**Kick-off: security patrol robot**

Security firms that guard campuses and business parks want to rent out a machine that walks the night round on paved paths. It watches for people, speaks to them and calls a guard. We will build a wheeled outdoor patrol robot for them, 150 a year.

Targets:
- At most 900 mm long, 680 mm wide and 1,250 mm high, to pass gates and ride in a van. At most 75 kg.
- At least 1 m/s on the flat. It climbs 10 degrees, holds there when stopped, crosses 15 mm sills and turns on the spot.
- 8 hours on one charge at a mean draw of 140 W.
- Outdoor use, IP54, -10 to 50 °C.
- It must notice people and obstacles all round, film to the front and both sides from about 0.9 m up, show and speak messages, and carry a red and blue warning light.
- If its base touches anything, on any side and at patrol speed, it must stop without a hard blow. A bystander must be able to stop it, and one guard must be able to push a halted robot aside.
- A guard changes the battery with the robot on its wheels. One fitter changes a wheel drive within an hour.

It must mate with the customers' charging docks. These serve 25.6 V packs and have two sprung pads, 20 mm proud, 240 mm apart and 136 mm above the ground.

The factory cost should stay below 7,000 euros. We are a small-series machine builder: special tooling for the whole robot may cost 25,000 euros, and two fitters must finish three robots a week.

---

**What the round asks of the machine**

I size for the full 75 kg, or 184 N per wheel.
- Slope: 75 × 9.81 × sin 10° = 128 N, or 2.9 N m per wheel if four drive.
- Sill: a 180 mm wheel at a 15 mm edge has a lever of 50 mm, so 184 × 0.050 = 9.2 N m.
- Turning on the spot: the tyres scrub sideways. With the wheels 360 mm apart and 508 mm between axles, 0.82 of the friction must come from the drive: 0.8 × 184 × 0.82 × 0.09 = 10.9 N m per wheel.

Turning therefore sizes the drive, not the slope.

**Decisions**

1. **Four driven wheels, steered by speed difference.** Two driven wheels with 100 mm castors would be cheaper. At the sill those castors need a push of 1.02 times their load, so at equal load the driven pair would need friction above 1.0. Wet paving doesn't give that. Car-type steering can't turn on the spot.

2. **Each wheel on its own sprung arm.** On a rigid chassis one wheel lifts at every sill that is crossed at an angle. The arms are 224 mm long and pivot at axle height, so the tyres' pull in a turn shifts little load between wheels. They allow 5° of bump, 224 × sin 5° = 19.5 mm, and 2° of droop. Rubber buffers end both. A coil spring of 10.3 N/mm, pressed 11.5 mm at rest, carries each arm, with an oil damper beside it.

3. **Motors up in the body, belts down to the wheels.** Two gearmotors on the axle line, each 155 mm long, would fill the whole 310 mm between the tyres and leave no room for bearings. I lift each motor 107 mm and join it by a 15 mm toothed belt inside the hollow arm.
   - Ratio: 10:1 in the reducer times 50/20 in the belt is 25:1.
   - Speed: 3,000 / 25 = 120 rpm, or 1.13 m/s.
   - Torque: 0.64 × 25 × 0.9 = 14.4 N m rated and 28 N m peak, against 10.9 needed. The reducer alone would give under 6.
   - Brake: 0.32 × 25 = 8 N m per wheel. Four hold 356 N against 128.

4. **Two 6004 bearings per wheel.** They sit 19 mm apart, and the wheel overhangs them. The belt runs 35 mm inboard of the inner one. Its pull at peak torque, 28 / 0.04 = 700 N, loads that bearing with 700 × 54 / 19 = 2.0 kN. Weight adds 184 × 21 / 19 = 203 N and scrub 147 × 90 / 19 = 696 N. Together that is at most 2.9 kN, before the belt's pre-tension, against a static rating of about 5 kN. Whether the belt and the gearmotor's shaft bear the 700 N must be checked against their makers' ratings.

5. **The motor's length keeps the track narrow.** Each motor reaches from the arm's outer face, 125 mm from the middle, to 280 mm. The shell's wall is at 290. A wider track needs a wider robot, or wheels farther out on their bearings, and the narrow one costs stability (see the check).

6. **The all-round scanner sits in an open gap above the base.** On top of the head nothing would shade it. For the same downward beam, though, its blind ring on the ground would be about 2.5 times as wide (1,100 against 440 mm high), and legs and low walls matter most. A central column would stand where the scanner must be, so four struts carry the torso. Each shades about 10°.

7. **Struts bolted stiffly at both ends.** At 75 kg, a lengthwise push of 75 × 9.81 × 254 / 960 = 195 N on the head tips the robot, but on the torso's lower edge, 539 mm up, it takes 347 N. A quarter of that over a strut's height of 219 mm, half at each stiff end, gives 9.5 N m. The foot's weakest section is two legs of 10 × 6 mm: 9,500 / 120 = 79 MPa in stainless 304, which yields at about 210. The lean adds to it; its share has to be worked out.

8. **A welded steel frame under thin covers.** Fifteen pieces of 25 × 25 × 1.5 mm tube carry arms, battery and struts. Every closed tube drains at its lowest face.

9. **Formed covers, because of the tooling limit.** Injection tools for a shell 760 mm long would use up the 25,000 euros several times over. Seven ASA covers are vacuum formed on simple tools and trimmed on a router. Their walls lean so that they leave the tool: 1.2° on the base, about 3° on the neck.

10. **A wet room and a dry bay.** The space round the wheels is open below, so its units are sealed types. The boards lie in a bay above, shut by a gasket and thirteen M12 sockets. An 8 mm coaming under the deck turns rain away, and two valves drain the bay.

11. **Battery.** 25.6 V × 50 Ah = 1,280 Wh. Nine tenths of that at 140 W last 8.2 hours. The pack slides out through a rear hatch after the hatch's four screws, two thumb screws and one plug.

12. **Stopping.** Eight sensing edges surround the base. One stop button sits on the torso's rear door and one on its front, because nobody ahead of the robot can reach the rear one. A 9-inch screen would leave 48 mm of the front below its bezel, and the button's contacts would strike the torso's floor. The 7-inch screen leaves 78 mm. A 2 mm aluminium plate behind the cover spreads the blow on the front button. Edges and buttons act on a two-channel relay that cuts motor torque and lets the spring brakes close. A held button opens the brakes from their own small pack, so a dead robot can be pushed.

13. **Dock contacts.** Two brass faces sit 240 mm apart and 136 mm up, 8.5 mm behind the rear edge's face. The dock's pads stand 20 mm proud, so they touch first.

**Making, at 150 a year**

- Laser-cut and bent sheet: trays, panels, brackets, torso frame, strut feet. A change costs only a new file.
- Milled: swing arms, struts, screen bezel. 300 arms of each hand don't pay for a casting tool.
- Turned: axles, housings, rims, spring guides, posts.
- Moulded: the tyre, cured onto its rim in one two-part mould.
- Printed nylon: bumper corners, eye bezels, light bar feet, depth camera holder. Printed resin: corner lenses.
- Bought: gearmotors, dampers, belts, bearings, battery, drivers, safety relay, scanner, cameras, computer, display, light bar.

**Putting it together**

1. Weld and coat the frame, then plug its tubes. Fit spring guides, chassis tray and rear panel.
2. Fit battery strap, electronics tray and plugs. Lower the base shell and add the bumpers.
3. Build each arm with motor, belt and wheel on the bench. Hang it from below with its spring and damper.
4. Slide in the battery tray, then close the belly with the covers that carry the motor drivers and relays. Slide in the battery.
5. Fit deck and scanner, then the struts.
6. Bolt on the torso plate with its frame and units. Five cables pass through one corrugated conduit tied to the right rear strut.
7. Add skirt, torso cover, door, neck, cameras and head. Leads to scanner and head have loops, so they are plugged in before these close.

For service, each drive comes out downward with the shell on. Computer, router and switch draw out through the torso door.

**Check against the brief**

- Size: met, 783 × 612 × 1,105 mm over bumpers and light bar. The wider track and the deeper edges may take the full 680, so the side sensors must lie flush.
- Mass: to be weighed. The estimate is 60 kg, but a sum over the pieces comes nearer 68, which the springs are set for. The larger pack makes that 70, and the low sensors and the wider track add to it, against 75 allowed.
- Speed: met, 1.13 m/s. Slope and holding: met.
- Sills: met, with 19.5 mm of bump travel and 9.2 of 14.4 N m. The belt cases clear the ground by only 40 mm.
- Turning: met at friction 0.8. On grippier ground the most loaded wheel may use peak torque.
- 8 hours at 140 W: met at 8.2 hours with a new pack only. The margin is 3 %, so an aged pack will miss it. The pack must grow: to last 8 hours when worn to 80 %, it needs 140 × 8 / (0.9 × 0.8 × 25.6) = 61 Ah, and 4.3 Ah more for every 10 W that the low sensors draw. That costs at least 2 kg, and the rear motor driver must move, since the pack grows forward over it. To be tested at -10 °C.
- IP54 and temperature: to be tested, and meant only for bay, torso and head. The pack must not be charged below 0 °C, so it needs a heater.
- Noticing all round: missed in part. The struts leave four shadows, and nothing sees low objects close behind or beside the robot, so it backs only at a creep. Safety-rated outdoor sensors, low on all four sides, must cover the shadows and the ground near the robot.
- Filming, messages, warning light: met, with cameras at 944 mm. The side ones have no lamps: if a night test shows too little, they need them.
- Stop on touch: **missed at patrol speed.** The straight edges stand 7 mm proud of the tray's rim, 4 of them hollow, while a full stop takes about 0.2 m. Even at 0.1 m/s those 4 mm are used up in 40 ms, and no stop that quick is shown: the distance must be worked out from the relay's and brakes' times, and the edges deepened to suit. They also miss things lower than 100 mm or overhanging above 110 mm, so for these the new sensors must stop it. Above a creep the robot depends on sensors that aren't safety-rated. The new low sensors must slow it to 0.1 m/s before it touches anything, and since the drivers can only cut torque safely, a safety-rated speed monitor must trip the relay if it doesn't slow. The sensors' type and range have to be worked out; four laser scanners would alone exceed the 7,000 euros.
- Stop control: met from ahead and from behind, with both buttons about 0.7 m up. The front one's head shades the depth camera only within 0.1 m of the bumper. Pushing by one guard: to be tested lengthwise. Sideways it is missed, as the tyres hold 0.8 × 60 × 9.81 = 471 N and the robot tips first; the buyer must say whether lengthwise is enough.
- Battery change: met, but the guard needs a hex key for the hatch's four locked screws. Their thread lock won't outlast repeated changes, so captive quarter-turn fasteners must replace them. The locking patches of the two thumb screws wear too, so these need a lock that lasts. Drive change within an hour: to be tested.
- Dock: met. If the rear edge is deepened by 11.5 mm or more, the contacts must move out with it.
- Factory cost, tooling and fitters' time: not costed; all three must be before release.

One weakness lies outside the targets: 60 × 9.81 × 180 / 960 = 110 N sideways on the head tips the robot. The track must grow, at the cost of a wider robot or more load on the wheel bearings. The 68 mm of width still free, less what the deeper edges take, give at most 60 × 9.81 × 214 / 960 = 131 N; a push test must show whether the wheels have to move out farther still.

The model that follows lacks the low sensors with their speed monitor, the deeper edges, the wider track, the larger pack with its heater and the new fasteners of hatch and pack. I hold back its release until they are in.

design.py (build123d, millimetres) builds the pieces and their assembly, and ends with product, the parts list, where each made piece names the folder of its shop programs. Its other words: bodies: what moves as one, the first standing still; joins: how the copies of a body hold; joints: a tree, each at 0 in the pose drawn; stops: copies that meet at the end of a range; loops: pins that close a linkage; couples: gears, screws, belts and cables; rolls: how it runs on the floor; springs: their two ends; cables: drawn only; order: each copy with the way it comes from, and how far; show: about six seconds of the product at work; along: threaded on before the wire is fixed; yearly: how many are made in a year; spec: the ratings, loads, sizes and flows of such a product; drives: what moves each axis; tolerances: datums, sizes and fits that matter, by piece. Part 1 of 6:

FILE: design.py
"""Security patrol robot: four sprung, belt-driven wheels under formed covers, with a lidar gap, a screen and a camera head.

The screen faces -y. The formed covers share one origin, on the floor under the middle of the robot.
"""

import math
from functools import cache

from build123d import *


WALL = 2.5  # formed covers, mean wall after drawing
SHEET = 2  # trays, brackets and panels; their bends have the same inside radius
PLATE = 3
EDGE_BREAK = 0.3  # on cut edges that a hand or a cable meets
CLEAR = {3: 3.4, 4: 4.5, 5: 5.5, 6: 6.6, 8: 9}  # ISO 273 clearance holes
PITCH = {3: 0.5, 4: 0.7, 5: 0.8, 6: 1, 8: 1.25, 10: 1.5}
CLINCH = {4: (5.4, 7.9, 2), 6: (8.7, 11, 4)}  # self-clinching nuts: shank, body, height
STANDOFF = {3: 4.2, 4: 7.1}  # self-clinching standoffs: barrel
LIMITER_HOLE, LIMITER_PRESS, LIMITER_BORE, LIMITER_FLANGE = 7, 0.1, 5, (12, 1)  # steel sleeves take the screws' pull where they pass through plastic
CORNERS = [(1, -1), (-1, -1), (1, 1), (-1, 1)]  # front left, front right, rear left, rear right
SIDES = (1, -1)

# Wheels
WHEEL_D, WHEEL_W, TYRE_SHOULDER = 180, 50, 13
TREAD_GROOVES, TREAD_W, TREAD_DEEP, TREAD_RIB = 24, 4, 3, 12  # grooves in both shoulders, beside a closed middle rib
TRACK, AXLE_Y = 360, 254
RIM_D, RIM_WALL, RIM_WEB, HUB_D, HUB_L = 150, 5, 4, 36, 30
RIM_BED, RIM_LIP = 146, 4  # the tyre sits between two lips

# Swing arms, measured from the wheel's axle: along toward the middle, up, and outward from the inboard face
# Each is long and pivots at the axle's height, so that the tyres' pull in a turn shifts little load between the wheels
# The belt case's lower end stands a little beside its wheel, under the belly
ARM_X, ARM_T, ARM_WALL, ARM_FILLET = 90, 35, 8, 6.5
POCKET_R, POCKET_DEEP = (42, 33), 28  # round the wheel's pulley and round the motor's
PIVOT_AT, PIVOT_R, PIVOT_STEP = 224, 14, 2
LEG_ROOT, LEG_T, LEG_FILLET = 36, 22, 16
SEAT_AT, SEAT_UP, SEAT_END = -26, 70, -45
LUG_ROOT, LUG_END, LUG_UNDER, LUG_TOP = -60, -84, 33, 43
DROOP, BUMP = 2, 5  # degrees, to the rubber stops
BELT_ANGLE, BELT_PITCH, BELT_TEETH, BELT_W = 46, 5, 95, 15  # HTD 475-5M-15
BELT_BACK, BELT_LAND, BELT_TOOTH = 1.17, 0.57, 1.9
WHEEL_TEETH, MOTOR_TEETH, REDUCER_RATIO = 50, 20, 10
PULLEY_AT, PULLEY_L, PULLEY_FLANGE = 5, 20, 1.5
PULLEY_HUB, PULLEY_DISH, PULLEY_WEB = (9, 37), 64, 6  # the wheel's pulley: its hub from and to, and the web inside its rim
MOTOR_AT = 148.1  # the belt's centre distance
TENSION = 1.5  # the gearmotor slides this far each way

# Axle and its housing, ISO 15 bearing 6004 and DIN 3760 seal 25 x 35 x 7
AXLE_D, AXLE_PLAY, AXLE_SHORT, COLLAR_D, COLLAR_L = 20, 0.014, 0.5, 25, 10  # g6; each end stops short of its hub's face, so that the end screw clamps
BEARING_OD, BEARING_W, BEARING_RING = 42, 12, 27
BEARING_JOURNAL, BEARING_FLOAT = AXLE_D + 0.01, 0.1  # k5 under the turning rings; the standing ones slide in H7
SPACER_D, SPACER_L = 25, 7
SEAL_OD, SEAL_W = 35, 7
KEY_W, KEY_L, KEY_DEEP, KEY_HUB = 6, 25, 3.5, 2.8  # DIN 6885
BORE_CLIP = (44.5, 1.85, 1.75)  # DIN 472: groove, its width, ring
HOUSING_D, HOUSING_L, HOUSING_PLAY, HOUSING_FLANGE_D, HOUSING_FLANGE_T, HOUSING_PCD = 52, 55, 0.04, 72, 6, 60
END_WASHER_D, END_WASHER_T = 30, 3
BEARINGS_AT = [PULLEY_HUB[1] + SPACER_L + k * (BEARING_W + SPACER_L) for k in (0, 1)]
COLLAR_AT = BEARINGS_AT[1] + BEARING_W
HUB_AT = COLLAR_AT + COLLAR_L
AXLE_END, AXLE_TIP = PULLEY_HUB[0] + AXLE_SHORT, HUB_AT + HUB_L - AXLE_SHORT
KEYS_AT = [sum(PULLEY_HUB) / 2 + AXLE_SHORT, HUB_AT + HUB_L / 2 - AXLE_SHORT]
RIM_INBOARD = TRACK / 2 - WHEEL_W / 2 - ARM_X - HUB_AT

# Gearmotor of frame size 60, its sun gear cut on the motor's shaft, measured from its mounting face
MOTOR_D, PILOT_D, MOTOR_PCD, OUTPUT_D, OUTPUT_KEY = 60, 40, 52, 14, (5, 16, 3, 2.3)
REDUCER_END, MOTOR_END, BRAKE_END, CAP_END = 50, 115, 140, 155
ROTOR_D, ROTOR_L, ROTOR_SHAFT, GLANDS_AT = 36, 40, 8, (125, 143)

# Pivot, spring and damper
PIN_D, PIN_BORE, PIN_PLAY, PIN_SHORT, PIN_CHAMFER = 18, 10.2, 0.04, 0.5, 0.3  # the sleeve that the arm turns on, short enough to enter a fork that is bent narrow
BUSH_OD, BUSH_L, BUSH_FLANGE, BUSH_FLANGE_D = 20, 12, 1, 26
PIVOT_SCREW, PIVOT_THREAD, WELD_NUT, WELD_COLLAR = (10, 55), 32, (10, 17, 8), (12.5, 1.15)  # DIN 929; the screw is tightened to 30 N m
BRACKET_T, BRACKET_H, PIVOT_PLAY = 4, 26, 0.4
SPRING_D, SPRING_WIRE, SPRING_COILS, SPRING_L, SPRING_SAG = 30, 3.5, 8, 102, 11.5  # 10.3 N/mm, 118 N at rest
SPRING_LEAN = 18  # degrees toward the pivot: spring, guide and bump stop lie along the arc that the seat swings on
BUFFER_D, BUMP_BUFFER, BUMP_STUD, DROOP_BUFFER, DROOP_STUD = 20, 20, 18, 10, 15
GUIDE_FLANGE, GUIDE_SPIGOT, GUIDE_ROD, GUIDE_L, GUIDE_LIP = (34, 16), (22, 10), 15, 59, (2, 0.2)  # the lip: its height and play
SPRING_PLATE_W = 26
DAMPER_AT, DAMPER_BOSS, DAMPER_FITTED, DAMPER_LUG = (-50, -5), 16, 170, (20, 6)
DAMPER_L, DAMPER_STROKE, DAMPER_ROD, DAMPER_TUBE = 185, 60, 6, (15, 82)  # 21 of its stroke is left at the bump stop, and 5 at the droop stop
BALL_D, BALL_RISE, BALL_STUD, BALL_SOCKET, BALL_SHANK = 8, 9, 10, 13, (8, 16)

# Tray and frame
FLOOR_Z, TRAY_MARGIN = 106, 4.5
BELLY_Z = FLOOR_Z - PLATE
TUBE, TUBE_WALL, TUBE_R, ACCESS_D, WEEP_D = 25, 1.5, 2.5, 12, 5
RIVET_HOLE, RIVET_HEAD = 9, 1.5
SIDE_X, RAIL_X, BEAM_Y, FRAME_TOP, IMPACT_L = 252.5, 127.5, 328, 295, 150
FRAME_LOW = FLOOR_Z + RIVET_HEAD  # the tray hangs from the heads of rivet nuts
SEAT_X = ARM_X + ARM_T / 2
SIDE_SCREWS, POST_WEEP, TOP_WEEP, RAIL_WEEP = (215, 290), 321, 230, 280
WELL = [(0, 0), (238, 0), (238, 322), (216, 351), (150, 351), (150, 342), (84, 342), (84, 315), (0, 315)]  # a whole drive goes in and out through it
TRAY_STRIP, TRAY_TEE, TRAY_TONGUE = 32, 140, (70, 295)  # what is left of the tray under the frame's middle tubes, and at the belly plate's front
WELL_COVER, WELL_SCREW_Y, WELL_SCREW_X = (141, 265, 158), 135, 160
BELLY_PLATE, BELLY_TAIL, BELLY_SCREW_X, BELLY_FRONT_SCREW = (77, -312, -60, 6), (66, -100, 12, 6), 55, (25, -304)  # its tail passes between the pivot screws
STOP_BAR, STOP_BAR_SCREW = (240, 24, 12), 50
PAD_D, PAD_TOP, DOWEL_D, DOWEL_AT = 32, 320, 5, 10.5
TAB_W, TAB_H, TAB_T = 26, 56, 6
SKID_L, SKID_W, SKID_H, SKID_Y, SKID_SCREWS = 420, 10, 15, -358, (-130, 0, 130)

# Base shell, deck and bumpers
BASE_HALF, BASE_CORNER, BASE_BOW, BASE_TOP, BASE_ARCH = 290, 349, 380, 340, 2000
CREASE_X, CREASE_R = 130, 30  # each end is flat between two creases and swept back beside them
BASE_R, BASE_EDGE, RIM_GAP = 16, 7, 0.3  # the shell hangs on its four tabs, clear of the tray
BASE_DRAFT = 1.2  # the walls lean to leave the tool
TOOLING_HOLES, TOOLING_D = [(side * x, z) for x, z in ((260, 122), (176, 253)) for side in SIDES], 5  # behind the bumper corners and the lenses
DECK_RIM, DECK_LIFT, DECK_TOP = (396, 524, 40), 2, 400
DECK = [(318, 194, -258, 258, 70), (376, 122, -160, 160, 50), (DECK_TOP, 68, -72, 72, 30)]  # height, half width, front, rear, corner radius
RIB_ANGLE, RIB_ROOT, RIB_END, RIB_HALF, RIB_LEAN, RIB_R = 54, (85, 393), (280, 367), 13, 15, 6
DECK_OPENING, TAPE_W, TAPE_T, TAPE_GAP = 80, 8, 3, 20
CAP_AT, CAP_D, CAP_H, CAP_SEAT = (223, 188), 36, 11, 6
LAMP_Z, LAMP_H, LAMP_FRONT, LAMP_SIDE, LAMP_PROUD = 258, 22, (180, 162), (263, 256), 1.2
LAMP_SLOT, LAMP_SLOT_FROM, LAMP_MODULE, LAMP_MODULE_X = 14, (186, 268), (56, 10, 4), 228
BUMPER_H, BUMPER_OUT, BUMPER_GAP = 10, 11.5, 0.5
BLOCK_FROM, CORNER_OUT, BLOCK_WALL, BLOCK_LEVELS = (246, 309), 16, 5.5, (100, 114, 133)
BLOCK_SCREWS = [(276, 317), (276, 337)]
EDGE_LEAD_X, EDGE_LEAD_OUT, EDGE_LEAD_WAY, EDGE_SKIN = -55, 8.5, 4, 1.5  # the safety edges' lead, their links and their walls
SWEEP = (BASE_BOW - BASE_CORNER) / (BASE_HALF - CREASE_X)

# Electrics in the base
BATTERY, BATTERY_Y = (150, 390, 120), 110  # it slides out through the rear hatch
RUNNER_X, RUNNER_W, RUNNER_H, RUNNER_FOOT, THUMB_SCREW_AT = 50, 24, 5, 54, 43
HANDLE, HANDLE_UP, BATTERY_SOCKET, BATTERY_SOCKET_UP, BATTERY_PLUG = (110, 40, 10), 95, (48, 22, 12), 45, (56, 30, 28)
BATTERY_TRAY, BATTERY_TRAY_H, BATTERY_STOP_W, BATTERY_TRAY_SCREW = (156, -80, 360), 24, 60, 124
STRAP_W, STRAP_SCREW_X, BATTERY_PAD = 24, 92, (120, 20)
FOAM_T, FOAM_SQUEEZED = 6, 4  # battery pad and bay gasket
SHELF, SHELF_SCREW_Y = (276, 408, 10), (-150, 0, 150)
SHELF_Z = FRAME_TOP + RIVET_HEAD + PLATE
BAY = [(BASE_TOP + 12, 126, -206, 206, 25), (SHELF_Z + FOAM_SQUEEZED, 119, -199, 199, 18)]  # the shell sinks to the electronics tray and keeps the boards dry
COAMING, COAMING_H = [(316, 153, -231, 231, 45), (356, 127, -205, 205, 19)], 8  # rain that passes the deck's seal runs off round it
BAY_R, BAY_ROOT_R, BAY_OPENING, BAY_GASKET_W = 6, 8, (206, 366, 6), 9
DRAINS, DRAIN_D = [(45, -172), (-45, 172)], 8
BULKHEAD_X, BULKHEAD_FROM, BULKHEAD_PITCH, BULKHEAD_HOLE = 89, 78, 30, 16.2  # M12 sockets in four rows
BULKHEAD_ROWS = {(1, 1): ("battery", "charged", "charge", "dock"), (-1, 1): ("torso", "lidar", "computer", "light bar"), (-1, -1): ("drivers", "relay", "right lamps"), (1, -1): ("relay supply", "left lamps")}
BULKHEADS = {name: (sx * BULKHEAD_X, sy * (BULKHEAD_FROM + k * BULKHEAD_PITCH)) for (sx, sy), row in BULKHEAD_ROWS.items() for k, name in enumerate(row)}
BREATHER_AT, BREATHER_HOLE = (BULKHEAD_X, -BULKHEAD_FROM - 2 * BULKHEAD_PITCH), 12.2
CONTROLLER, POWER_BOARD, BOARD_T, BOARD_R, BOARD_EDGE, BOARD_Y, BOARD_POST = (130, 90), (150, 100), 1.6, 3, 5, 128, 10
BOARD_Z = SHELF_Z - PLATE + BOARD_POST
POWER_PLUGS = {"battery": (62, -20), "charge": (62, 3), "dock": (62, 26), "charged": (26, 38), "torso": (-62, 14), "lidar": (-10, -41), "controller": (-45, -41), "relay": (25, -41), "sense": (52, -41)}
CONTROLLER_PLUGS = {"supply": (-38, 36), "computer": (-18, 36), "inertial": (4, 36), "light bar": (28, 36), "drivers": (-56, 14), "relay": (-56, -8), "right lamps": (-25, -36), "left lamps": (25, -36), "sense": (0, -36)}
PEDESTAL_W, PEDESTAL_FOOT, PEDESTAL_SCREW = 110, 76, (67, 40)
PANEL_W, PANEL_Y, PANEL_FOOT, PANEL_SCREW, PANEL_TOP_SCREW, PANEL_NOTCH = 316, 364, 18, (100, 352), 60, (300, 280)
HATCH_Z, HATCH, HATCH_OPENING, HATCH_SCREW = 199, (186, 146, 6), (158, 130, 3), (86.5, 55)
STRIP_X = 120  # the panel's fittings stand in a row on each side of the hatch
CONTACT_BLOCK, CONTACT_Z, CONTACT_D, CONTACT_H, CONTACT_SCREW, CONTACT_HOLE = (50, 32, 15), 136, 26, 4, 19, 20
CONTACT_WASHER, SPRING_WASHER, CABLE_LUG, LUG_BARREL = (12, 6.4, 1.6), (11.8, 6.8, 1.6), (12, 6.4, 0.8), (4.6, 11, 21)  # the barrel: across, from and to
SOCKET_AT, SOCKET_HOLE, ISOLATOR_AT, ISOLATOR_HOLE, ISOLATOR_SCREW = (STRIP_X, 182), 20.2, (-STRIP_X, HATCH_Z), 36, 26  # the isolator's live studs lie well below the damper's lug
FUSES_AT, FUSE_HOLE = {"Main": (-STRIP_X, 251), "Charge": (STRIP_X, 216), "Supply": (STRIP_X, 251)}, 22.3
LUG_L, LUG_T = 12, 3  # screw lugs at both ends of a cased unit
DRIVER, CONTACTOR, RELAY, IMU = (126, 90, 30), (70, 44, 52), (110, 72, 24), (44, 40, 20)
PRECHARGE, CHOPPER, MINUS_BAR, RELEASE = (70, 30, 22), (70, 56, 36), (70, 26, 12), (110, 72, 36)
COMPUTER, ROUTER, SWITCH, AMPLIFIER, TERMINALS, HEAD_TERMINALS = (92, 82, 116), (76, 24, 96), (92, 26, 100), (80, 50, 22), (110, 30, 20), (36, 24, 14)

# Lidar
LIDAR_D, LIDAR_LEVELS, LIDAR_PLATE_D, LIDAR_SCREW_R = 103, (16, 58, 76), 128, 57.5
LIDAR_HOLES_R, LIDAR_CABLE_HOLE = 30, 24

# Struts, measured from the foot cap outward
FEET = [(206, -333, -60), (-206, -333, -120), (248, 323, 52), (-248, 323, 128)]  # x, y and bearing of each cap
STRUT_W, STRUT_T, STRUT_LEAN, STRUT_TIP, STRUT_END_R, STRUT_EDGE = 54, 30, 33, (-22, 395), 22, 5
STRUT_COVER, STRUT_COVER_W = (9, 160), 32
STRUT_POCKET_W, STRUT_POCKET_DEEP, STRUT_RECESS, STRUT_SCREWS, STRUT_TOP_SCREW = 24, 12, 12, (24, 44), (12, 18)
STRUT_HOLLOW, STRUT_HOLLOW_DEEP = (64, 146), 26  # under the cover, between the foot and the upper screws
FOOT_W, FOOT_T, FOOT_BEND, FOOT_LEG, FOOT_SLOT, FOOT_SLOT_FROM, FOOT_SLOT_TO, FOOT_LAP = 38, 6, 12, -38, 18, 35, 3, 54
SLEEVE_D, SLEEVE_H, FOOT_CAP_D, FOOT_CAP_H, FOOT_CAP_SEAT = 26, 11, 42, 9, 4

# Conduit with M25 fittings
CONDUIT_PITCH, CONDUIT_RIB, CONDUIT_WALL = 6, 1.5, 0.8
CONDUIT_D, CONDUIT_BORE, FITTING_HOLE, FITTING_H, FITTING_SOCKET = 25, 20, 26, 26, 16
CONDUIT_LOW, CONDUIT_HIGH = (-210, 264), (-135, 45)
CONDUIT_LEADS, CONDUIT_CREST, CONDUIT_BEND = (52, 94), (-158, 204, 488), 50  # the corners of its run: one before each fitting, and one at the strut
TIES_AT, TIE_W, TIE_T = (30, 70), 4.8, 1.3  # along the right rear strut

# Torso: rows of height, half width, front, rear, corner radius
TORSO_Z, TORSO_T = 539, 4
SKIRT = [(535, 205, -259, 255, 42), (581, 202.5, -256.5, 252.5, 40), (611, 168, -210, 206, 16)]
WAIST = [(590, 152, -192, 188, 14), (640, 149, -189, 185, 14)]
PYRAMID = [(636, 173, -221, 219, 12), (828, 118, -143, 126, 12)]
NECK = [(830, 68, -114, 114, 7), (894, 64.5, -110.5, 110.5, 7)]  # the walls lean 3 degrees to leave the tool
GASKET_T, GASKET_SQUEEZED, SCREEN_GASKET_W = 3, 2, 10
RANGE_Z, RANGE_APART, RANGE_D = 557, 31, 13
SKIRT_WEEP_Y, SKIRT_WEEP_Z, SKIRT_WEEP_D = (-5, 32), 545, 4
SOUND_AT, SOUND_R, SOUND_D = (-45, 774), 19, 5
SCREEN_Z, BEZEL, BEZEL_STEP, BEZEL_WINDOW = 768, (194, 128, 11), (178, 112, 1.5), (160, 96)
DISPLAY, DISPLAY_BOX, BEZEL_SCREW = (170, 104, 5), (130, 66, 22), (92, 32)
GLASS_GASKET_T, GLASS_GASKET_SQUEEZED, BEZEL_LAND, BEZEL_WEEP, BEZEL_WEEP_X = 1.5, 1, 3.5, (4, 4), 75
DOOR_Z, DOOR, DOOR_OPENING, DOOR_GASKET_T = 732, (212, 176, 12), (172, 136, 10), 1.5
DOOR_NUT = (6, 9, 1)  # hole, head and its height, which sets the gasket's squeeze
STOP_UP, STOP_HOLE, RESET_X, RESET_HOLE = 10, 22.3, 55, 19.2  # IEC 60947-5-1 panel hole
FRONT_STOP_Z, STOP_PLATE = 678, (48, 120, 5)
WAIST_OPENING, POST_AT, POST_D, SKIRT_HOLE = (240, 310, 20), (133, 140), 12, 7.5
MAST_HALF, MAST_FRONT, MAST_REAR, MAST_FLANGE, MAST_SCREWS, UNIT_PITCH = 80, -70, 80, 22, (13, (-45, 65)), 61
TOP_L, TOP_POST, TOP_SCREW, TOP_OPENING = 204, 8, (40, 92), (118, 156, 8)
GROMMET_HOLE, CABLE_HOLE, COLUMN_HOLE, DRIVER_HOLE = 30, 40, 52, 10
STRUT_HOLE, STRUT_WASHER = 11, (18, 6.4, 1.6)  # the holes take up the bent feet's errors
LAP_GAP, LAP_SEAL, AERIAL, AERIAL_Y = 0.8, (5, 6), (100, 20, 6), -175
COLUMN_W, COLUMN_L, COLUMN_FOOT, COLUMN_SCREW, HEAD_SCREW, NECK_OPENING = 72, 140, 56, (47, 55), (20, 50), (84, 150, 8)
FAN_Y, FAN_SIZE, FAN_T, FAN_PITCH, VENT_Y, MIC_AT = 165, 80, 25, 71.5, -150, (70, -225)
TOP_Z = PYRAMID[1][0] - WALL - LIMITER_FLANGE[1] - TOP_POST

# Head and light bar
HEAD = [(906.2, 179, -197, 200, 0), (1026, 169, -189, 180, 0)]
HEAD_SHOULDER, HEAD_BACK_R, HEAD_FRONT_R = 28, 24, 11
PAN = [(908, 175.5, -193.5, 196.5, 8), (894, 166, -184, 187, 8)]  # its rim lies inside the shell's, so that rain drips off
PAN_BACK_R = 21
CHIN_W, CHIN_Z = 82, 902
CHIN_Y = -154  # the rear end of the recess under the chin
DEPTH_CAMERA, DEPTH_CAMERA_AT, DEPTH_TILT = (72, 19, 11), (0, -161, 912.5), 40  # it looks out of the chin's recess, so many degrees ahead of straight down
CHIN_OPENING, DEPTH_HOLDER, DEPTH_HOLDER_H, DEPTH_SEAT, DEPTH_APERTURE, DEPTH_BOND = (33, -182, -162, 4.5), (39, -184.5, -149, 2), 20, 3, 12, 0.1
FACE_Z, FACE_OPENING, FACE_PLATE = 962.5, (304, 93, 14), (314, 103, 17, 8)
EYE_AT, EYE, NOSE_UP, NOSE = (102, -12), (68, 68, 8), 10, (36, 54, 6)
BROW = (90, 20, 4)  # a shallow recess runs past both upper corners of each eye
HOOD_D, HOOD_DOWN, WINDOW_D, EYE_LEDS = 42, 7, 36, [(21, 23), (25, -25)]  # a lamp in each corner
PORT_AT, PORT_HOLE, PORT_D, PORT_GLASS = (96, 953), 60, 68, 56
CAMERA_PLATE, CAMERA_PLATE_Y, HEAD_POSTS, HEAD_POST_D = (300, 320), 10, (132, (-65, 146)), 16
CAMERA_Z, CAMERA, LENS, CAMERA_SCREW, CAMERA_FOOT, CAMERA_STUD = 944, (46, 46, 50), (30, 22), 15, 28, (13, 18)
FRONT_CAMERA_Y, SIDE_CAMERA_X = -106, 94  # their backs
BAR_Y, BAR_Z, BAR_BASE, BAR_DIVIDER, BAR_LENS = -6, 1050, 5, 6, 122
BAR = [(BAR_BASE, 160, -70, 70, 14), (55, 124, -57, 57, 14)]
BAR_FOOT_X, BAR_FOOT, BAR_SCREW, BAR_CABLE = 100, [(0, 16, -76, 76, 4), (BAR_Z - HEAD[1][0], 10, -60, 60, 4)], 40, 10
CAMERA_PLATE_Z = PAN[1][0] + WALL

UP = (Align.CENTER, Align.CENTER, Align.MIN)
DOWN = (Align.CENTER, Align.CENTER, Align.MAX)


# ---------------------------------------------------------------- Places


def place(origin, up=(0, 0, 1), along=None):
    return Plane(origin=origin, x_dir=along, z_dir=up).location


def polar(r, angle):
    return r * math.cos(math.radians(angle)), r * math.sin(math.radians(angle))


def two(x, y):
    return [(x, y), (-x, y)]


def four(x, y):
    return [(sx * x, sy * y) for sx, sy in CORNERS]


def board_holes(size):
    return four(size[0] / 2 - BOARD_EDGE, size[1] / 2 - BOARD_EDGE)


def on_wall(rows, side, across, z):
    """On the outside of a cover's front, rear, left or right wall, with z along the outward normal and y up the slope."""
    column, way = {"left": (1, (1, 0)), "right": (1, (-1, 0)), "front": (2, (0, -1)), "rear": (3, (0, 1))}[side]
    lean = (abs(rows[0][column]) - abs(rows[1][column])) / (rows[1][0] - rows[0][0])
    out = abs(rows[0][column]) - lean * (z - rows[0][0])
    return place((way[0] * out or across, way[1] * out or across, z), (*way, lean), (-way[1], way[0], 0))


def on_arch(x, y):
    """On the base's arched top, with z along the outward normal."""
    rise = math.sqrt(BASE_ARCH**2 - y**2)
    return place((x, y, BASE_TOP - BASE_ARCH + rise), (0, y, rise), (math.copysign(1, x), 0, 0))


FLIP = Rot(180, 0, 0)
INSIDE = Pos(0, 0, -WALL)
HANDS = [-sx * sy for sx, sy in CORNERS]  # front left and rear right take the plain arm
HUBS = [place((sx * ARM_X, sy * AXLE_Y, WHEEL_D / 2), (sx, 0, 0), (0, -sy, 0)) for sx, sy in CORNERS]
BELTS = [hub * Rot(0, 0, hand * BELT_ANGLE) for hub, hand in zip(HUBS, HANDS)]
MOTORS = [belt * Pos(MOTOR_AT, 0, ARM_T) for belt in BELTS]
PIVOTS = [hub * Pos(PIVOT_AT, 0) for hub in HUBS]
PIVOT_Y = AXLE_Y - PIVOT_AT
SEATS = [place((sx * SEAT_X, sy * (AXLE_Y - SEAT_AT), WHEEL_D / 2 + SEAT_UP), along=(0, -sy, 0)) * Rot(0, SPRING_LEAN, 0) for sx, sy in CORNERS]
GUIDE_Z = FRAME_TOP - TUBE - BRACKET_T
GUIDE_TOP = Pos(0, 0, (GUIDE_Z - WHEEL_D / 2 - SEAT_UP) / math.cos(math.radians(SPRING_LEAN)) - SPRING_L) * Rot(0, -SPRING_LEAN, 0)  # the mitred face, z upright and x toward the pivot
DAMPER_TOP = WHEEL_D / 2 + DAMPER_AT[1] + DAMPER_FITTED
DAMPERS = [place((sx * (ARM_X + ARM_T), sy * (AXLE_Y - DAMPER_AT[0]), DAMPER_TOP), (sx, 0, 0), (0, 0, -1)) for sx, sy in CORNERS]  # the upper stud's seat, x down the damper
DAMPER_FEET = [damper * Pos(DAMPER_FITTED, 0) for damper in DAMPERS]
CASE_FLANK = math.degrees(math.acos((POCKET_R[0] - POCKET_R[1]) / MOTOR_AT))  # where the belt case's straight walls begin
COVER_SCREW_WAYS = [Pos(x, 0) * Rot(0, 0, bearing) * Pos(r + ARM_WALL / 2, 0) for x, r, end in zip((0, MOTOR_AT), POCKET_R, (180, 0)) for bearing in (end, CASE_FLANK, -CASE_FLANK)]
COVER_SCREWS = [tuple(at.position)[:2] for at in COVER_SCREW_WAYS]
HOUSING_SCREWS = [polar(HOUSING_PCD / 2, 45 + 90 * k) for k in range(4)]
MOTOR_SCREWS = [polar(MOTOR_PCD / 2, 90 * k) for k in range(4)]
TRAY_SCREWS = [*[p for y in SIDE_SCREWS for p in four(SIDE_X, y)], (0, BEAM_Y / 2)]
WELL_SCREWS = [*four(SIDE_X, WELL_SCREW_Y), *two(WELL_SCREW_X, 0)]
BELLY_SCREWS, BELLY_FRONT_SCREWS, STOP_BAR_SCREWS = two(BELLY_SCREW_X, 0), two(*BELLY_FRONT_SCREW), four(STOP_BAR_SCREW, BEAM_Y)
FLOOR_SCREWS = TRAY_SCREWS + WELL_SCREWS + BELLY_SCREWS + STOP_BAR_SCREWS  # all go up into the frame
BATTERY_TRAY_SCREWS = [(0, BEAM_Y / 2 + side * BATTERY_TRAY_SCREW) for side in SIDES]
THUMB_SCREWS = two(RUNNER_X, BATTERY_Y + BATTERY[1] / 2 + THUMB_SCREW_AT)
STRAP_SCREWS, PANEL_SCREWS, PANEL_TOP_SCREWS = two(STRAP_SCREW_X, 0), two(*PANEL_SCREW), two(PANEL_TOP_SCREW, BEAM_Y)
SHELF_SCREWS = [(side * RAIL_X, y) for y in SHELF_SCREW_Y for side in SIDES]
DROOP_STOPS = four(SEAT_X, BEAM_Y)
CORNER_SCREWS = [p for screw in BLOCK_SCREWS for p in four(*screw)]
CAPS = [on_arch(*p) for p in four(*CAP_AT)]
FOOTINGS = [Pos(x, y, PAD_TOP) * Rot(0, 0, bearing) for x, y, bearing in FEET]
STRUT_ON_FOOT = place((STRUT_TIP[0], 0, STRUT_TIP[1] - PAD_TOP), (polar(1, STRUT_LEAN)[0], 0, polar(1, STRUT_LEAN)[1]), (0, 1, 0))
STRUTS = [footing * STRUT_ON_FOOT for footing in FOOTINGS]
STRUT_L = (TORSO_Z - STRUT_TIP[1]) / math.cos(math.radians(STRUT_LEAN))
STRUT_TOP = Pos(0, STRUT_L, 0) * Rot(-90 + STRUT_LEAN, 0, 0)  # the mitred face, z upright and y inward
STRUT_TOP_HOLES = [STRUT_TOP * Pos(side * STRUT_TOP_SCREW[1], STRUT_TOP_SCREW[0]) for side in SIDES]
LIDAR_SCREWS = [polar(LIDAR_SCREW_R, 45 + 90 * k) for k in range(4)]
LIDAR_HOLES = [polar(LIDAR_HOLES_R, 90 + 120 * k) for k in range(3)]
PANEL = place((0, PANEL_Y, 0), (0, 1, 0), (-1, 0, 0))  # the service panel's outer face, y upright
SCREEN = on_wall(PYRAMID, "front", 0, SCREEN_Z)
SPEAKERS = [on_wall(PYRAMID, side, *SOUND_AT) for side in ("left", "right")]
SOUND_HOLES = [speaker * Pos(*polar(SOUND_R, 30 + 120 * k)) for speaker in SPEAKERS for k in range(3)]
GLASS = SCREEN * Pos(0, 0, GASKET_SQUEEZED)
DOOR_AT = on_wall(PYRAMID, "rear", 0, DOOR_Z)
DOOR_SCREW = [(outside + inside) / 4 for outside, inside in zip(DOOR[:2], DOOR_OPENING)]
DOOR_SCREWS = [*four(*DOOR_SCREW), (0, DOOR_SCREW[1]), (0, -DOOR_SCREW[1])]
DOOR_HOLES = [DOOR_AT * Pos(*p) for p in DOOR_SCREWS]
STOP, RESET, FREEWHEEL = (DOOR_AT * Pos(x, STOP_UP, DOOR_NUT[2] + SHEET) for x in (0, RESET_X, -RESET_X))
FRONT_STOP = on_wall(PYRAMID, "front", 0, FRONT_STOP_Z) * Rot(0, 0, 90)  # its contacts lie flat, clear of the aerial
RANGER = on_wall(SKIRT, "front", 0, RANGE_Z)
FACE = on_wall(HEAD, "front", 0, FACE_Z)
EYES = [FACE * INSIDE * Pos(side * EYE_AT[0], EYE_AT[1], -FACE_PLATE[3]) for side in SIDES]
PORTS = [on_wall(HEAD, side, *PORT_AT) for side in ("left", "right")]
CAMERAS = [*[place((side * EYE_AT[0], FRONT_CAMERA_Y, CAMERA_Z), (0, -1, 0), (1, 0, 0)) for side in SIDES],
           *[place((side * SIDE_CAMERA_X, PORT_AT[0], CAMERA_Z), (side, 0, 0), (0, side, 0)) for side in SIDES]]
DEPTH = Pos(*DEPTH_CAMERA_AT) * Rot(-DEPTH_TILT, 0, 0)  # the depth camera's face, z into its case
CAMERA_DROP = CAMERA_Z - CAMERA_PLATE_Z - PLATE
CAMERA_STUDS = [camera * Pos(side * CAMERA_STUD[0], -CAMERA_DROP, -CAMERA_STUD[1]) * Rot(-90, 0, 0) for camera in CAMERAS for side in SIDES]
HEAD_POST_AT = [(side * HEAD_POSTS[0], y) for y in HEAD_POSTS[1] for side in SIDES]
MAST_HOLES, TOP_HOLES = ([(side * (MAST_HALF + way * MAST_SCREWS[0]), y) for y in MAST_SCREWS[1] for side in SIDES] for way in SIDES)
BAR_HOLES = [(x, BAR_Y + y) for x, y in four(BAR_FOOT_X, BAR_SCREW)]
FAN_HOLES = [(x, FAN_Y + y) for x, y in four(FAN_PITCH / 2, FAN_PITCH / 2)]  # one diagonal holds the fan, the other its filter
FITTINGS = [on_arch(*CONDUIT_LOW), Pos(*CONDUIT_HIGH, TORSO_Z) * FLIP]
BOARDS = [(CONTROLLER, -BOARD_Y), (POWER_BOARD, BOARD_Y)]
BOARD_SCREWS = [(x, y + at) for size, at in BOARDS for x, y in board_holes(size)]
LAMP_OUT = Vector(SWEEP, 1).normalized()
LAMP_BACK = Vector(LAMP_MODULE_X, BASE_BOW - SWEEP * (LAMP_MODULE_X - CREASE_X), LAMP_Z) - LAMP_OUT * 9  # flat pad behind a lens, for its LED module
LAMPS = [place((sx * LAMP_BACK.X, sy * LAMP_BACK.Y, LAMP_Z), (-sx * LAMP_OUT.X, -sy * LAMP_OUT.Y, 0), (sx * LAMP_OUT.Y, -sy * LAMP_OUT.X, 0)) for sx, sy in CORNERS]

# Cased units, each on its sheet
DRIVERS = [Pos(0, y, BELLY_Z) for y in (-245, -145)]  # for the front wheels and for the rear ones, on the belly plate
RELEASE_AT, RELAY_AT = (Pos(*p, BELLY_Z) * Rot(0, 0, 90) for p in two(189, -85))  # these six on the well covers
CONTACTOR_AT, CHOPPER_AT = (Pos(*p, BELLY_Z) for p in two(189, 48))
PRECHARGE_AT, MINUS_BAR_AT = (Pos(*p, BELLY_Z) for p in two(189, 98))
IMU_AT = Pos(0, 0, SHELF_Z) * Rot(0, 0, 90)
# These three stand side by side in line with the torso's door: screws and sockets face it, and each draws straight out through it
COMPUTER_AT, ROUTER_AT, SWITCH_AT = (place((x, MAST_FRONT + SHEET, DOOR_Z), (0, 1, 0), (0, 0, 1)) for x in (0, UNIT_PITCH, -UNIT_PITCH))
TERMINALS_AT = place((0, MAST_FRONT + SHEET, 616), (0, 1, 0), (1, 0, 0))
AMPLIFIER_AT = place((MAST_HALF - SHEET, 24, 622), (-1, 0, 0), (0, 1, 0))
HEAD_TERMINALS_AT = Pos(0, 92, CAMERA_PLATE_Z + PLATE)


def lug_holes(size):
    """Two screws hold a narrow unit, four a wide one."""
    x = (size[0] + LUG_L) / 2
    return four(x, size[1] / 2 - 10) if size[1] > 80 else [(x, 0), (-x, 0)]


def unit_screws(*units):
    return [at * Pos(*hole) for at, size in units for hole in lug_holes(size)]


BELLY_UNITS = unit_screws(*[(at, DRIVER) for at in DRIVERS])
WELL_UNITS = unit_screws((RELEASE_AT, RELEASE), (CONTACTOR_AT, CONTACTOR), (PRECHARGE_AT, PRECHARGE), (RELAY_AT, RELAY), (CHOPPER_AT, CHOPPER), (MINUS_BAR_AT, MINUS_BAR))
SHELF_UNITS = unit_screws((IMU_AT, IMU)) + [Pos(*p, SHELF_Z) for p in four(*PEDESTAL_SCREW)]
MAST_FITTINGS = {"Computer": (COMPUTER_AT, COMPUTER), "Terminal block": (TERMINALS_AT, TERMINALS), "Amplifier": (AMPLIFIER_AT, AMPLIFIER), "Router": (ROUTER_AT, ROUTER), "Network switch": (SWITCH_AT, SWITCH)}
MAST_UNITS = unit_screws(*MAST_FITTINGS.values())
MAST_DRIVER_HOLES = [at * Pos(0, 0, 2 * (MAST_HALF - SHEET)) for at in MAST_UNITS if abs(at.position.X) > MAST_HALF - 2 * SHEET]  # opposite each screw in a side wall
MAST_GROMMETS = [place((side * MAST_HALF, 0, 574), (side, 0, 0)) for side in SIDES]
HEAD_STUDS = unit_screws((HEAD_TERMINALS_AT, HEAD_TERMINALS))
CONTACTS = [PANEL * Pos(*p) for p in two(STRIP_X, CONTACT_Z)]
BLOCK_HOLES = [contact * Pos(*p) for contact in CONTACTS for p in two(CONTACT_SCREW, 0)]
AT_ISOLATOR = PANEL * Pos(*ISOLATOR_AT) * Rot(0, 0, 90)
ISOLATOR_HOLES = [AT_ISOLATOR * Pos(*p) for p in two(ISOLATOR_SCREW, 0)]
HATCH_AT = PANEL * Pos(0, HATCH_Z)
HATCH_HOLES = [HATCH_AT * Pos(*p) for p in four(*HATCH_SCREW)]
PANEL_NUTS = BLOCK_HOLES + ISOLATOR_HOLES + HATCH_HOLES
FUSES = {name: PANEL * Pos(*at) for name, at in FUSES_AT.items()}


# ---------------------------------------------------------------- Common features


def strip(points, thickness, radius):
    """The section of a bent strip whose middle line runs through the points."""
    with BuildSketch() as section:
        with BuildLine():
            FilletPolyline(*points, radius=radius + thickness / 2)
            offset(amount=thickness / 2, side=Side.BOTH, kind=Kind.ARC)
        make_face()
        for end, before in ((points[0], points[1]), (points[-1], points[-2])):  # square ends
            way = Vector(end) - Vector(before)
            with Locations(Location(end, math.degrees(math.atan2(way.Y, way.X)))):
                Rectangle(thickness, 1.2 * thickness, align=(Align.MIN, Align.CENTER), mode=Mode.SUBTRACT)
    return section.sketch


def hat(width, height, foot):
    """The section of a hat bracket, by its outside sizes."""
    x, low, high = (width - SHEET) / 2, SHEET / 2, height - SHEET / 2
    return strip([(-foot, low), (-x, low), (-x, high), (x, high), (x, low), (foot, low)], SHEET, SHEET)


def turned(profile):
    """A turned piece, from the diameters and heights round its half section."""
    with BuildPart() as piece:
        with BuildSketch(Plane.XZ):
            Polygon(*[(d / 2, z) for d, z in profile], align=None)
        revolve(axis=Axis.Z)
    return piece.part


def drill_depth(d, depth):
    return depth + 2.5 * PITCH[d]


@cache
def tapped_hole(d, depth):
    """What a blind thread takes away, from z = 0 down, with the tap drill's hole and point."""
    core, floor = round(d - PITCH[d], 1), drill_depth(d, depth)
    return turned([(0, 2), (d, 2), (d, -depth), (core, -depth), (core, -floor), (0, -floor - 0.3 * core)])


def foam_frame(width, length, radius, band, thickness):
    """A gasket or pad, by its opening and the width of its band."""
    with BuildPart() as frame:
        with BuildSketch():
            RectangleRounded(width + 2 * band, length + 2 * band, radius + band)
            RectangleRounded(width, length, radius, mode=Mode.SUBTRACT)
        extrude(amount=thickness)
    return frame.part


def level_edges(part, z):
    return part.edges().filter_by(lambda edge: abs(edge.bounding_box().min.Z - z) + abs(edge.bounding_box().max.Z - z) < 0.01)


def inset_rows(rows, inset, past):
    """The rows of a cover with every wall moved in by inset, and its rim carried on by past."""
    way = math.copysign(1, rows[-1][0] - rows[0][0])
    leans = [[(abs(q) - abs(p)) / abs(b[0] - a[0]) for p, q in zip(a[1:4], b[1:4])] for a, b in zip(rows, rows[1:])]
    moved = []
    for k, (z, *sides, radius) in enumerate(rows):
        under = leans[max(k - 1, 0)]
        if k in (0, len(leans)):
            step = -inset if k else -past
        else:
            step = inset * (math.hypot(1, leans[k][0]) - math.hypot(1, under[0])) / (leans[k][0] - under[0])
        half, front, rear = (abs(side) + lean * step - inset * math.hypot(1, lean) for side, lean in zip(sides, under))
        if k == 0:
            radius += past * (radius - rows[1][4]) / abs(rows[1][0] - z)
        moved.append((z + way * step, half, -front, rear, max(radius - inset, 0)))
    return moved


def outline(half, front, rear, radius):
    with BuildSketch() as plan:
        with Locations((0, (front + rear) / 2)):
            Rectangle(2 * half, rear - front)
        if radius:
            fillet(plan.vertices(), radius)
    return plan.sketch


def row_at(rows, z, inset):
    """The inside of a cover's lowest wall at one height."""
    low, high = inset_rows(rows, inset, 0)[:2]
    return [a + (b - a) * (z - low[0]) / (high[0] - low[0]) for a, b in zip(low[1:], high[1:])]


def stack(rows, radii=(), inset=0, past=0):
    """A solid through rounded rectangles, with a radius along each row above its rim."""
    rows = inset_rows(rows, inset, past)
    with BuildPart() as body:
        for z, *plan in rows:
            with BuildSketch(Plane.XY.offset(z)):
                add(outline(*plan))
        loft(ruled=True)
        for row, radius in zip(rows[1:], radii):
            fillet(level_edges(body, row[0]), radius - inset)
    return body.part


# ---------------------------------------------------------------- Base shell, deck and bumpers


def base_plan(inset):
    """Straight sides, and ends of three facets."""
    with BuildSketch() as plan:
        end = [(BASE_HALF, BASE_CORNER), *two(CREASE_X, BASE_BOW), (-BASE_HALF, BASE_CORNER)]
        Polygon(*end, *[(-x, -y) for x, y in end], align=None)
        for x, radius in ((BASE_HALF, BASE_R), (CREASE_X, CREASE_R)):
            fillet(plan.vertices().filter_by(lambda corner: abs(abs(corner.X) - x) < 0.01), radius)
        if inset:
            offset(amount=-inset)
    return plan.sketch


@cache
def base_walls(inset, past=0):
    with BuildPart() as walls:
        for z in (FLOOR_Z - past, BASE_TOP + 5):
            with BuildSketch(Plane.XY.offset(z)):
                add(base_plan(inset + (z - FLOOR_Z) * math.tan(math.radians(BASE_DRAFT))))
        loft(ruled=True)
    return walls.part


def arch(lift):
    """All that lies under the base's arched top, raised by lift."""
    with BuildPart() as under:
        with BuildSketch(Plane.YZ):
            with Locations((0, BASE_TOP - BASE_ARCH)):
                Circle(BASE_ARCH + lift)
            Rectangle(3 * BASE_BOW, 2 * BASE_TOP, align=(Align.CENTER, Align.MIN), mode=Mode.INTERSECT)
        extrude(amount=2 * BASE_HALF, both=True)
    return under.part


@cache
def base_body(inset=0, past=0):
    with BuildPart() as body:
        add(base_walls(inset, past))
        add(arch(-inset), mode=Mode.INTERSECT)
        fillet(body.faces().sort_by(Axis.Z)[-1].edges(), BASE_EDGE - inset)
    return body.part


def lamp_slots(play, corners):
    """Slots that wrap the base's corners."""
    reach = 60
    with BuildPart() as slots:
        for sx, sy in corners:
            with BuildSketch(Plane.XZ.offset(-sy * BASE_CORNER)):
                with Locations((sx * (LAMP_SLOT_FROM[0] + reach), LAMP_Z)):
                    SlotOverall(2 * (reach - play), LAMP_SLOT - 2 * play)
            extrude(amount=reach / 2, both=True)
            with BuildSketch(Plane.YZ.offset(sx * BASE_HALF)):
                with Locations((sy * (LAMP_SLOT_FROM[1] + reach), LAMP_Z)):
                    SlotOverall(2 * (reach - play), LAMP_SLOT - 2 * play)
            extrude(amount=reach / 2, both=True)
    return slots.part


@cache
def shell_body(inset=0, past=0):
    with BuildPart() as coaming:
        add(stack(COAMING, (), inset))
        add(arch(COAMING_H - inset), mode=Mode.INTERSECT)
        fillet(coaming.faces().sort_by(Axis.Z)[-1].edges(), BAY_R - inset)
    with BuildPart() as body:
        add(base_body(inset, past))
        add(coaming.part)
        fillet(body.faces().filter_by(lambda face: face.inner_wires())[0].inner_wires()[0].edges(), BAY_ROOT_R - WALL + inset)
        add(stack(BAY, (BAY_ROOT_R,), WALL - inset), mode=Mode.SUBTRACT)
        fillet(body.faces().filter_by(lambda face: face.inner_wires()).sort_by(SortBy.AREA)[0].inner_wires()[0].edges(), BAY_R - inset)
    return body.part


def make_base_shell():
    with BuildPart() as shell:
        add(shell_body(0, -RIM_GAP))
        add(shell_body(WALL, 1), mode=Mode.SUBTRACT)
        with BuildSketch(Plane.XY.offset(FRAME_TOP)):
            RectangleRounded(*BAY_OPENING)
            with Locations(*[foot[:2] for foot in FEET]):
                Circle(PAD_D / 2 + 1.5)
            with Locations(CONDUIT_LOW):
                Circle(FITTING_HOLE / 2)
        extrude(amount=BASE_TOP, mode=Mode.SUBTRACT)
        with Locations(*CAPS):
            Hole(CLEAR[8] / 2, 2 * WALL)
        with Locations(*[place((x, 0, z), (0, 1, 0)) for x, z in TOOLING_HOLES]):
            Hole(TOOLING_D / 2)
        add(lamp_slots(0, CORNERS), mode=Mode.SUBTRACT)
        with BuildSketch(Plane.XZ.offset(-BASE_CORNER)):  # notch for the service panel
            with Locations((0, FLOOR_Z)):
                RectangleRounded(PANEL_NOTCH[0], 2 * (PANEL_NOTCH[1] - FLOOR_Z), 8)
        extrude(amount=-BASE_CORNER, mode=Mode.SUBTRACT)
        with BuildSketch(Plane.XZ.offset(BASE_CORNER)):  # notch for the safety edges' lead
            with Locations((EDGE_LEAD_X, FLOOR_Z)):
                SlotOverall(4 * EDGE_LEAD_WAY, 2 * EDGE_LEAD_WAY)
        extrude(amount=BASE_CORNER, mode=Mode.SUBTRACT)
    return shell.part


def deck_rib(inset):
    """One of the four ribs that run from the lidar toward the struts."""
    (root, high), (end, low) = RIB_ROOT, RIB_END
    fall, lean, foot = (high - low) / (end - root), math.tan(math.radians(RIB_LEAN)), DECK[0][0] - 10
    with BuildPart() as rib:
        for x in (root, end + 30):
            top = high - fall * (x - root) - inset * math.hypot(1, fall)
            half = RIB_HALF + lean * inset * math.hypot(1, fall) - inset * math.hypot(1, lean)
            with BuildSketch(Plane.YZ.offset(x)):
                Polygon((-half - lean * (top - foot), foot), (half + lean * (top - foot), foot), (half, top), (-half, top), align=None)
        loft(ruled=True)
        split(bisect_by=Plane((end, 0, low), z_dir=(1, 0, lean / 2)).offset(-inset), keep=Keep.BOTTOM)
        fillet(rib.edges().filter_by(lambda edge: edge.center().Z > foot + 1 and edge.center().X > root + 1), RIB_R - inset)
    return rib.part


@cache
def deck_body(inset=0, margin=0):
    with BuildPart() as body:
        with BuildSketch(Plane.XY.offset(FRAME_TOP - margin)):
            RectangleRounded(DECK_RIM[0] + 2 * margin, DECK_RIM[1] + 2 * margin, DECK_RIM[2] + margin)
        extrude(amount=BASE_TOP)
        add(arch(DECK_LIFT + WALL - inset), mode=Mode.INTERSECT)
        add(stack(DECK, (30, 12), inset))
        for bearing in (RIB_ANGLE, 180 - RIB_ANGLE, 180 + RIB_ANGLE, -RIB_ANGLE):
            add(deck_rib(inset), rotation=(0, 0, bearing))
    return body.part


def make_deck():
    with BuildPart() as deck:
        add(deck_body())
        add(deck_body(WALL, 5), mode=Mode.SUBTRACT)
        with Locations((0, 0, DECK_TOP)):
            Hole(DECK_OPENING / 2, 2 * WALL)
            with Locations(*LIDAR_SCREWS):
                Hole(CLEAR[5] / 2, 2 * WALL)
    return deck.part


def make_deck_seal():
    with BuildPart() as seal:  # one side's half, squeezed to DECK_LIFT; the gaps at its low ends let water out
        with BuildSketch(Plane.XY.offset(FRAME_TOP)):
            for inset, mode in ((1, Mode.ADD), (1 + TAPE_W, Mode.SUBTRACT)):
                RectangleRounded(DECK_RIM[0] - 2 * inset, DECK_RIM[1] - 2 * inset, DECK_RIM[2] - inset, mode=mode)
            split(bisect_by=Plane.YZ.offset(TAPE_GAP / 2))
        extrude(amount=BASE_TOP)
        add(arch(TAPE_T), mode=Mode.INTERSECT)
        add(arch(0), mode=Mode.SUBTRACT)
    return seal.part


@cache
def make_corner_lens():
    low, high, far = LAMP_Z - LAMP_H / 2, LAMP_Z + LAMP_H / 2, 2 * BASE_BOW
    with BuildPart() as lip:  # the lip stands proud to be bonded from outside
        with BuildSketch(Plane.XZ):
            Polygon((LAMP_FRONT[1], low), (far, low), (far, high), (LAMP_FRONT[0], high), align=None)
        extrude(amount=-far)
        with BuildSketch(Plane.YZ):
            Polygon((LAMP_SIDE[1], low), (far, low), (far, high), (LAMP_SIDE[0], high), align=None)
        extrude(amount=far, mode=Mode.INTERSECT)
        add(base_walls(-0.1), mode=Mode.SUBTRACT)
    with BuildPart() as lens:
        add(lamp_slots(0.4, [(1, 1)]))
        add(base_walls(WALL + 2), mode=Mode.SUBTRACT)
        add(lip.part)
        add(base_walls(-LAMP_PROUD), mode=Mode.INTERSECT)
        with Locations(LAMPS[2]):
            Box(LAMP_MODULE[0] + 2, LAMP_MODULE[1] + 1, 3, align=DOWN)
    return lens.part


def mirrored(piece, plane):
    with BuildPart() as other:
        add(piece.mirror(plane))
    return other.part


def make_mirrored_corner_lens():
    return mirrored(make_corner_lens(), Plane.YZ)

@cache
def make_bumper_corner():
    low, _, top = BLOCK_LEVELS
    with BuildPart() as block:  # carries the corner's safety edge
        extrude(Pos(0, 0, low) * base_plan(-BLOCK_WALL), amount=top - low)
        with Locations((*BLOCK_FROM, 0)):
            Box(BASE_HALF, BASE_HALF, BASE_TOP, align=Align.MIN, mode=Mode.INTERSECT)
        extrude(Pos(0, 0, BELLY_Z) * base_plan(-RIM_GAP), amount=top, mode=Mode.SUBTRACT)  # room for the tray and the shell
        with Locations(*[(*p, low) for p in BLOCK_SCREWS]):
            Hole(CLEAR[5] / 2, FLOOR_Z - low)
    return block.part


def make_mirrored_bumper_corner():
    return mirrored(make_bumper_corner(), Plane.YZ)


def make_shell_cap():
    return turned([(CLEAR[6], 0), (CAP_D - 2, 0), (CAP_D, 1), (CAP_D, CAP_H - 3), (CAP_D - 6, CAP_H), (ACCESS_D, CAP_H), (ACCESS_D, CAP_SEAT), (CLEAR[6], CAP_SEAT)])


def make_skid_bar():
    with BuildPart() as bar:
        Box(SKID_L, SKID_W, SKID_H, align=DOWN)
        with Locations(*[(x, 0) for x in SKID_SCREWS]):
            Hole(4 / 2)
    return bar.part


# ---------------------------------------------------------------- Tray and frame


def flat_places(places):
    return [tuple(at.position)[:2] for at in places]


def make_chassis_tray():
    with BuildSketch() as well:
        Polygon(*WELL, align=None)
        mirror(about=Plane.XZ)
        mirror(about=Plane.YZ)
        with Locations((0, 0), *two(WELL_SCREW_X - TRAY_STRIP / 2 + TRAY_TEE / 2, 0)):
            Rectangle(TRAY_TEE, TRAY_STRIP, mode=Mode.SUBTRACT)
        Rectangle(TRAY_STRIP, BEAM_Y, align=(Align.CENTER, Align.MIN), mode=Mode.SUBTRACT)
        with Locations((0, -TRAY_TONGUE[1])):
            Rectangle(TRAY_TONGUE[0], TRAY_STRIP, align=(Align.CENTER, Align.MAX), mode=Mode.SUBTRACT)
        fillet(well.vertices(), 4)
    with BuildPart() as tray:
        with BuildSketch():
            add(base_plan(-TRAY_MARGIN))  # the rim that the safety edges grip ends at the corners
            with Locations(*four(*[start - BUMPER_GAP + BASE_HALF / 2 for start in BLOCK_FROM])):
                Rectangle(BASE_HALF, BASE_HALF, mode=Mode.SUBTRACT)
            add(base_plan(0))
            add(well.sketch, mode=Mode.SUBTRACT)
        extrude(amount=-PLATE)
        chamfer(level_edges(tray, 0) + level_edges(tray, -PLATE), EDGE_BREAK)
        for d, places in ((CLEAR[6], FLOOR_SCREWS), (CLINCH[4][0], CORNER_SCREWS + BELLY_FRONT_SCREWS), (CLEAR[4], PANEL_SCREWS + [(x, SKID_Y) for x in SKID_SCREWS]), (ACCESS_D, BATTERY_TRAY_SCREWS)):
            with Locations(*places):
                Hole(d / 2)
    return tray.part


def make_well_cover():
    inner, outer, end = WELL_COVER
    with BuildPart() as cover:  # comes down with its three units; turned over for the other side
        with BuildSketch():
            with Locations(((inner + outer) / 2, 0)):
                RectangleRounded(outer - inner, 2 * end, 5)
        extrude(amount=SHEET / 2, both=True)
        chamfer(level_edges(cover, SHEET / 2) + level_edges(cover, -SHEET / 2), EDGE_BREAK)
        for d, places in ((CLEAR[6], WELL_SCREWS), (CLINCH[4][0], flat_places(WELL_UNITS))):
            with Locations(*[(x, y) for x, y in places if x > 0]):
                Hole(d / 2)
    return cover.part


def make_belly_plate():
    with BuildPart() as plate:  # cools the motor drivers, and comes down with them
        with BuildSketch():
            add(outline(*BELLY_PLATE))
            add(outline(*BELLY_TAIL))
        extrude(amount=-PLATE)
        chamfer(level_edges(plate, 0) + level_edges(plate, -PLATE), EDGE_BREAK)
        for d, places in ((CLEAR[6], BELLY_SCREWS), (CLEAR[4], BELLY_FRONT_SCREWS), (CLINCH[4][0], flat_places(BELLY_UNITS))):
            with Locations(*places):
                Hole(d / 2)
    return plate.part


STOP_BAR_HOLES, STOP_BAR_THREADS = two(STOP_BAR_SCREW, 0), two(SEAT_X, 0)


def make_stop_bar():
    with BuildPart() as bar:  # carries two droop stops; with it off and the dampers unhooked, the arms swing down and the wheels come off
        Box(*STOP_BAR, align=DOWN)
        for d, places in ((CLEAR[6], STOP_BAR_HOLES), (6, STOP_BAR_THREADS)):
            with Locations(*places):
                Hole(d / 2)
    return bar.part


def both_ways(*places):
    return [side * x for x in places for side in SIDES]


def tube_holes(under=(), over=(), screws=(), weeps=(), post_weeps=()):
    """Diameter, wall (1 the upper, -1 the lower) and place of each hole: for rivet nuts, for screws with a way for the driver below them, and for water."""
    kinds = ((RIVET_HOLE, -1, under), (RIVET_HOLE, 1, over), (CLEAR[6], 1, screws), (ACCESS_D, -1, screws), (WEEP_D, -1, [*weeps, *post_weeps]), (WEEP_D, 1, post_weeps))
    return [(d, wall, x) for d, wall, places in kinds for x in places]
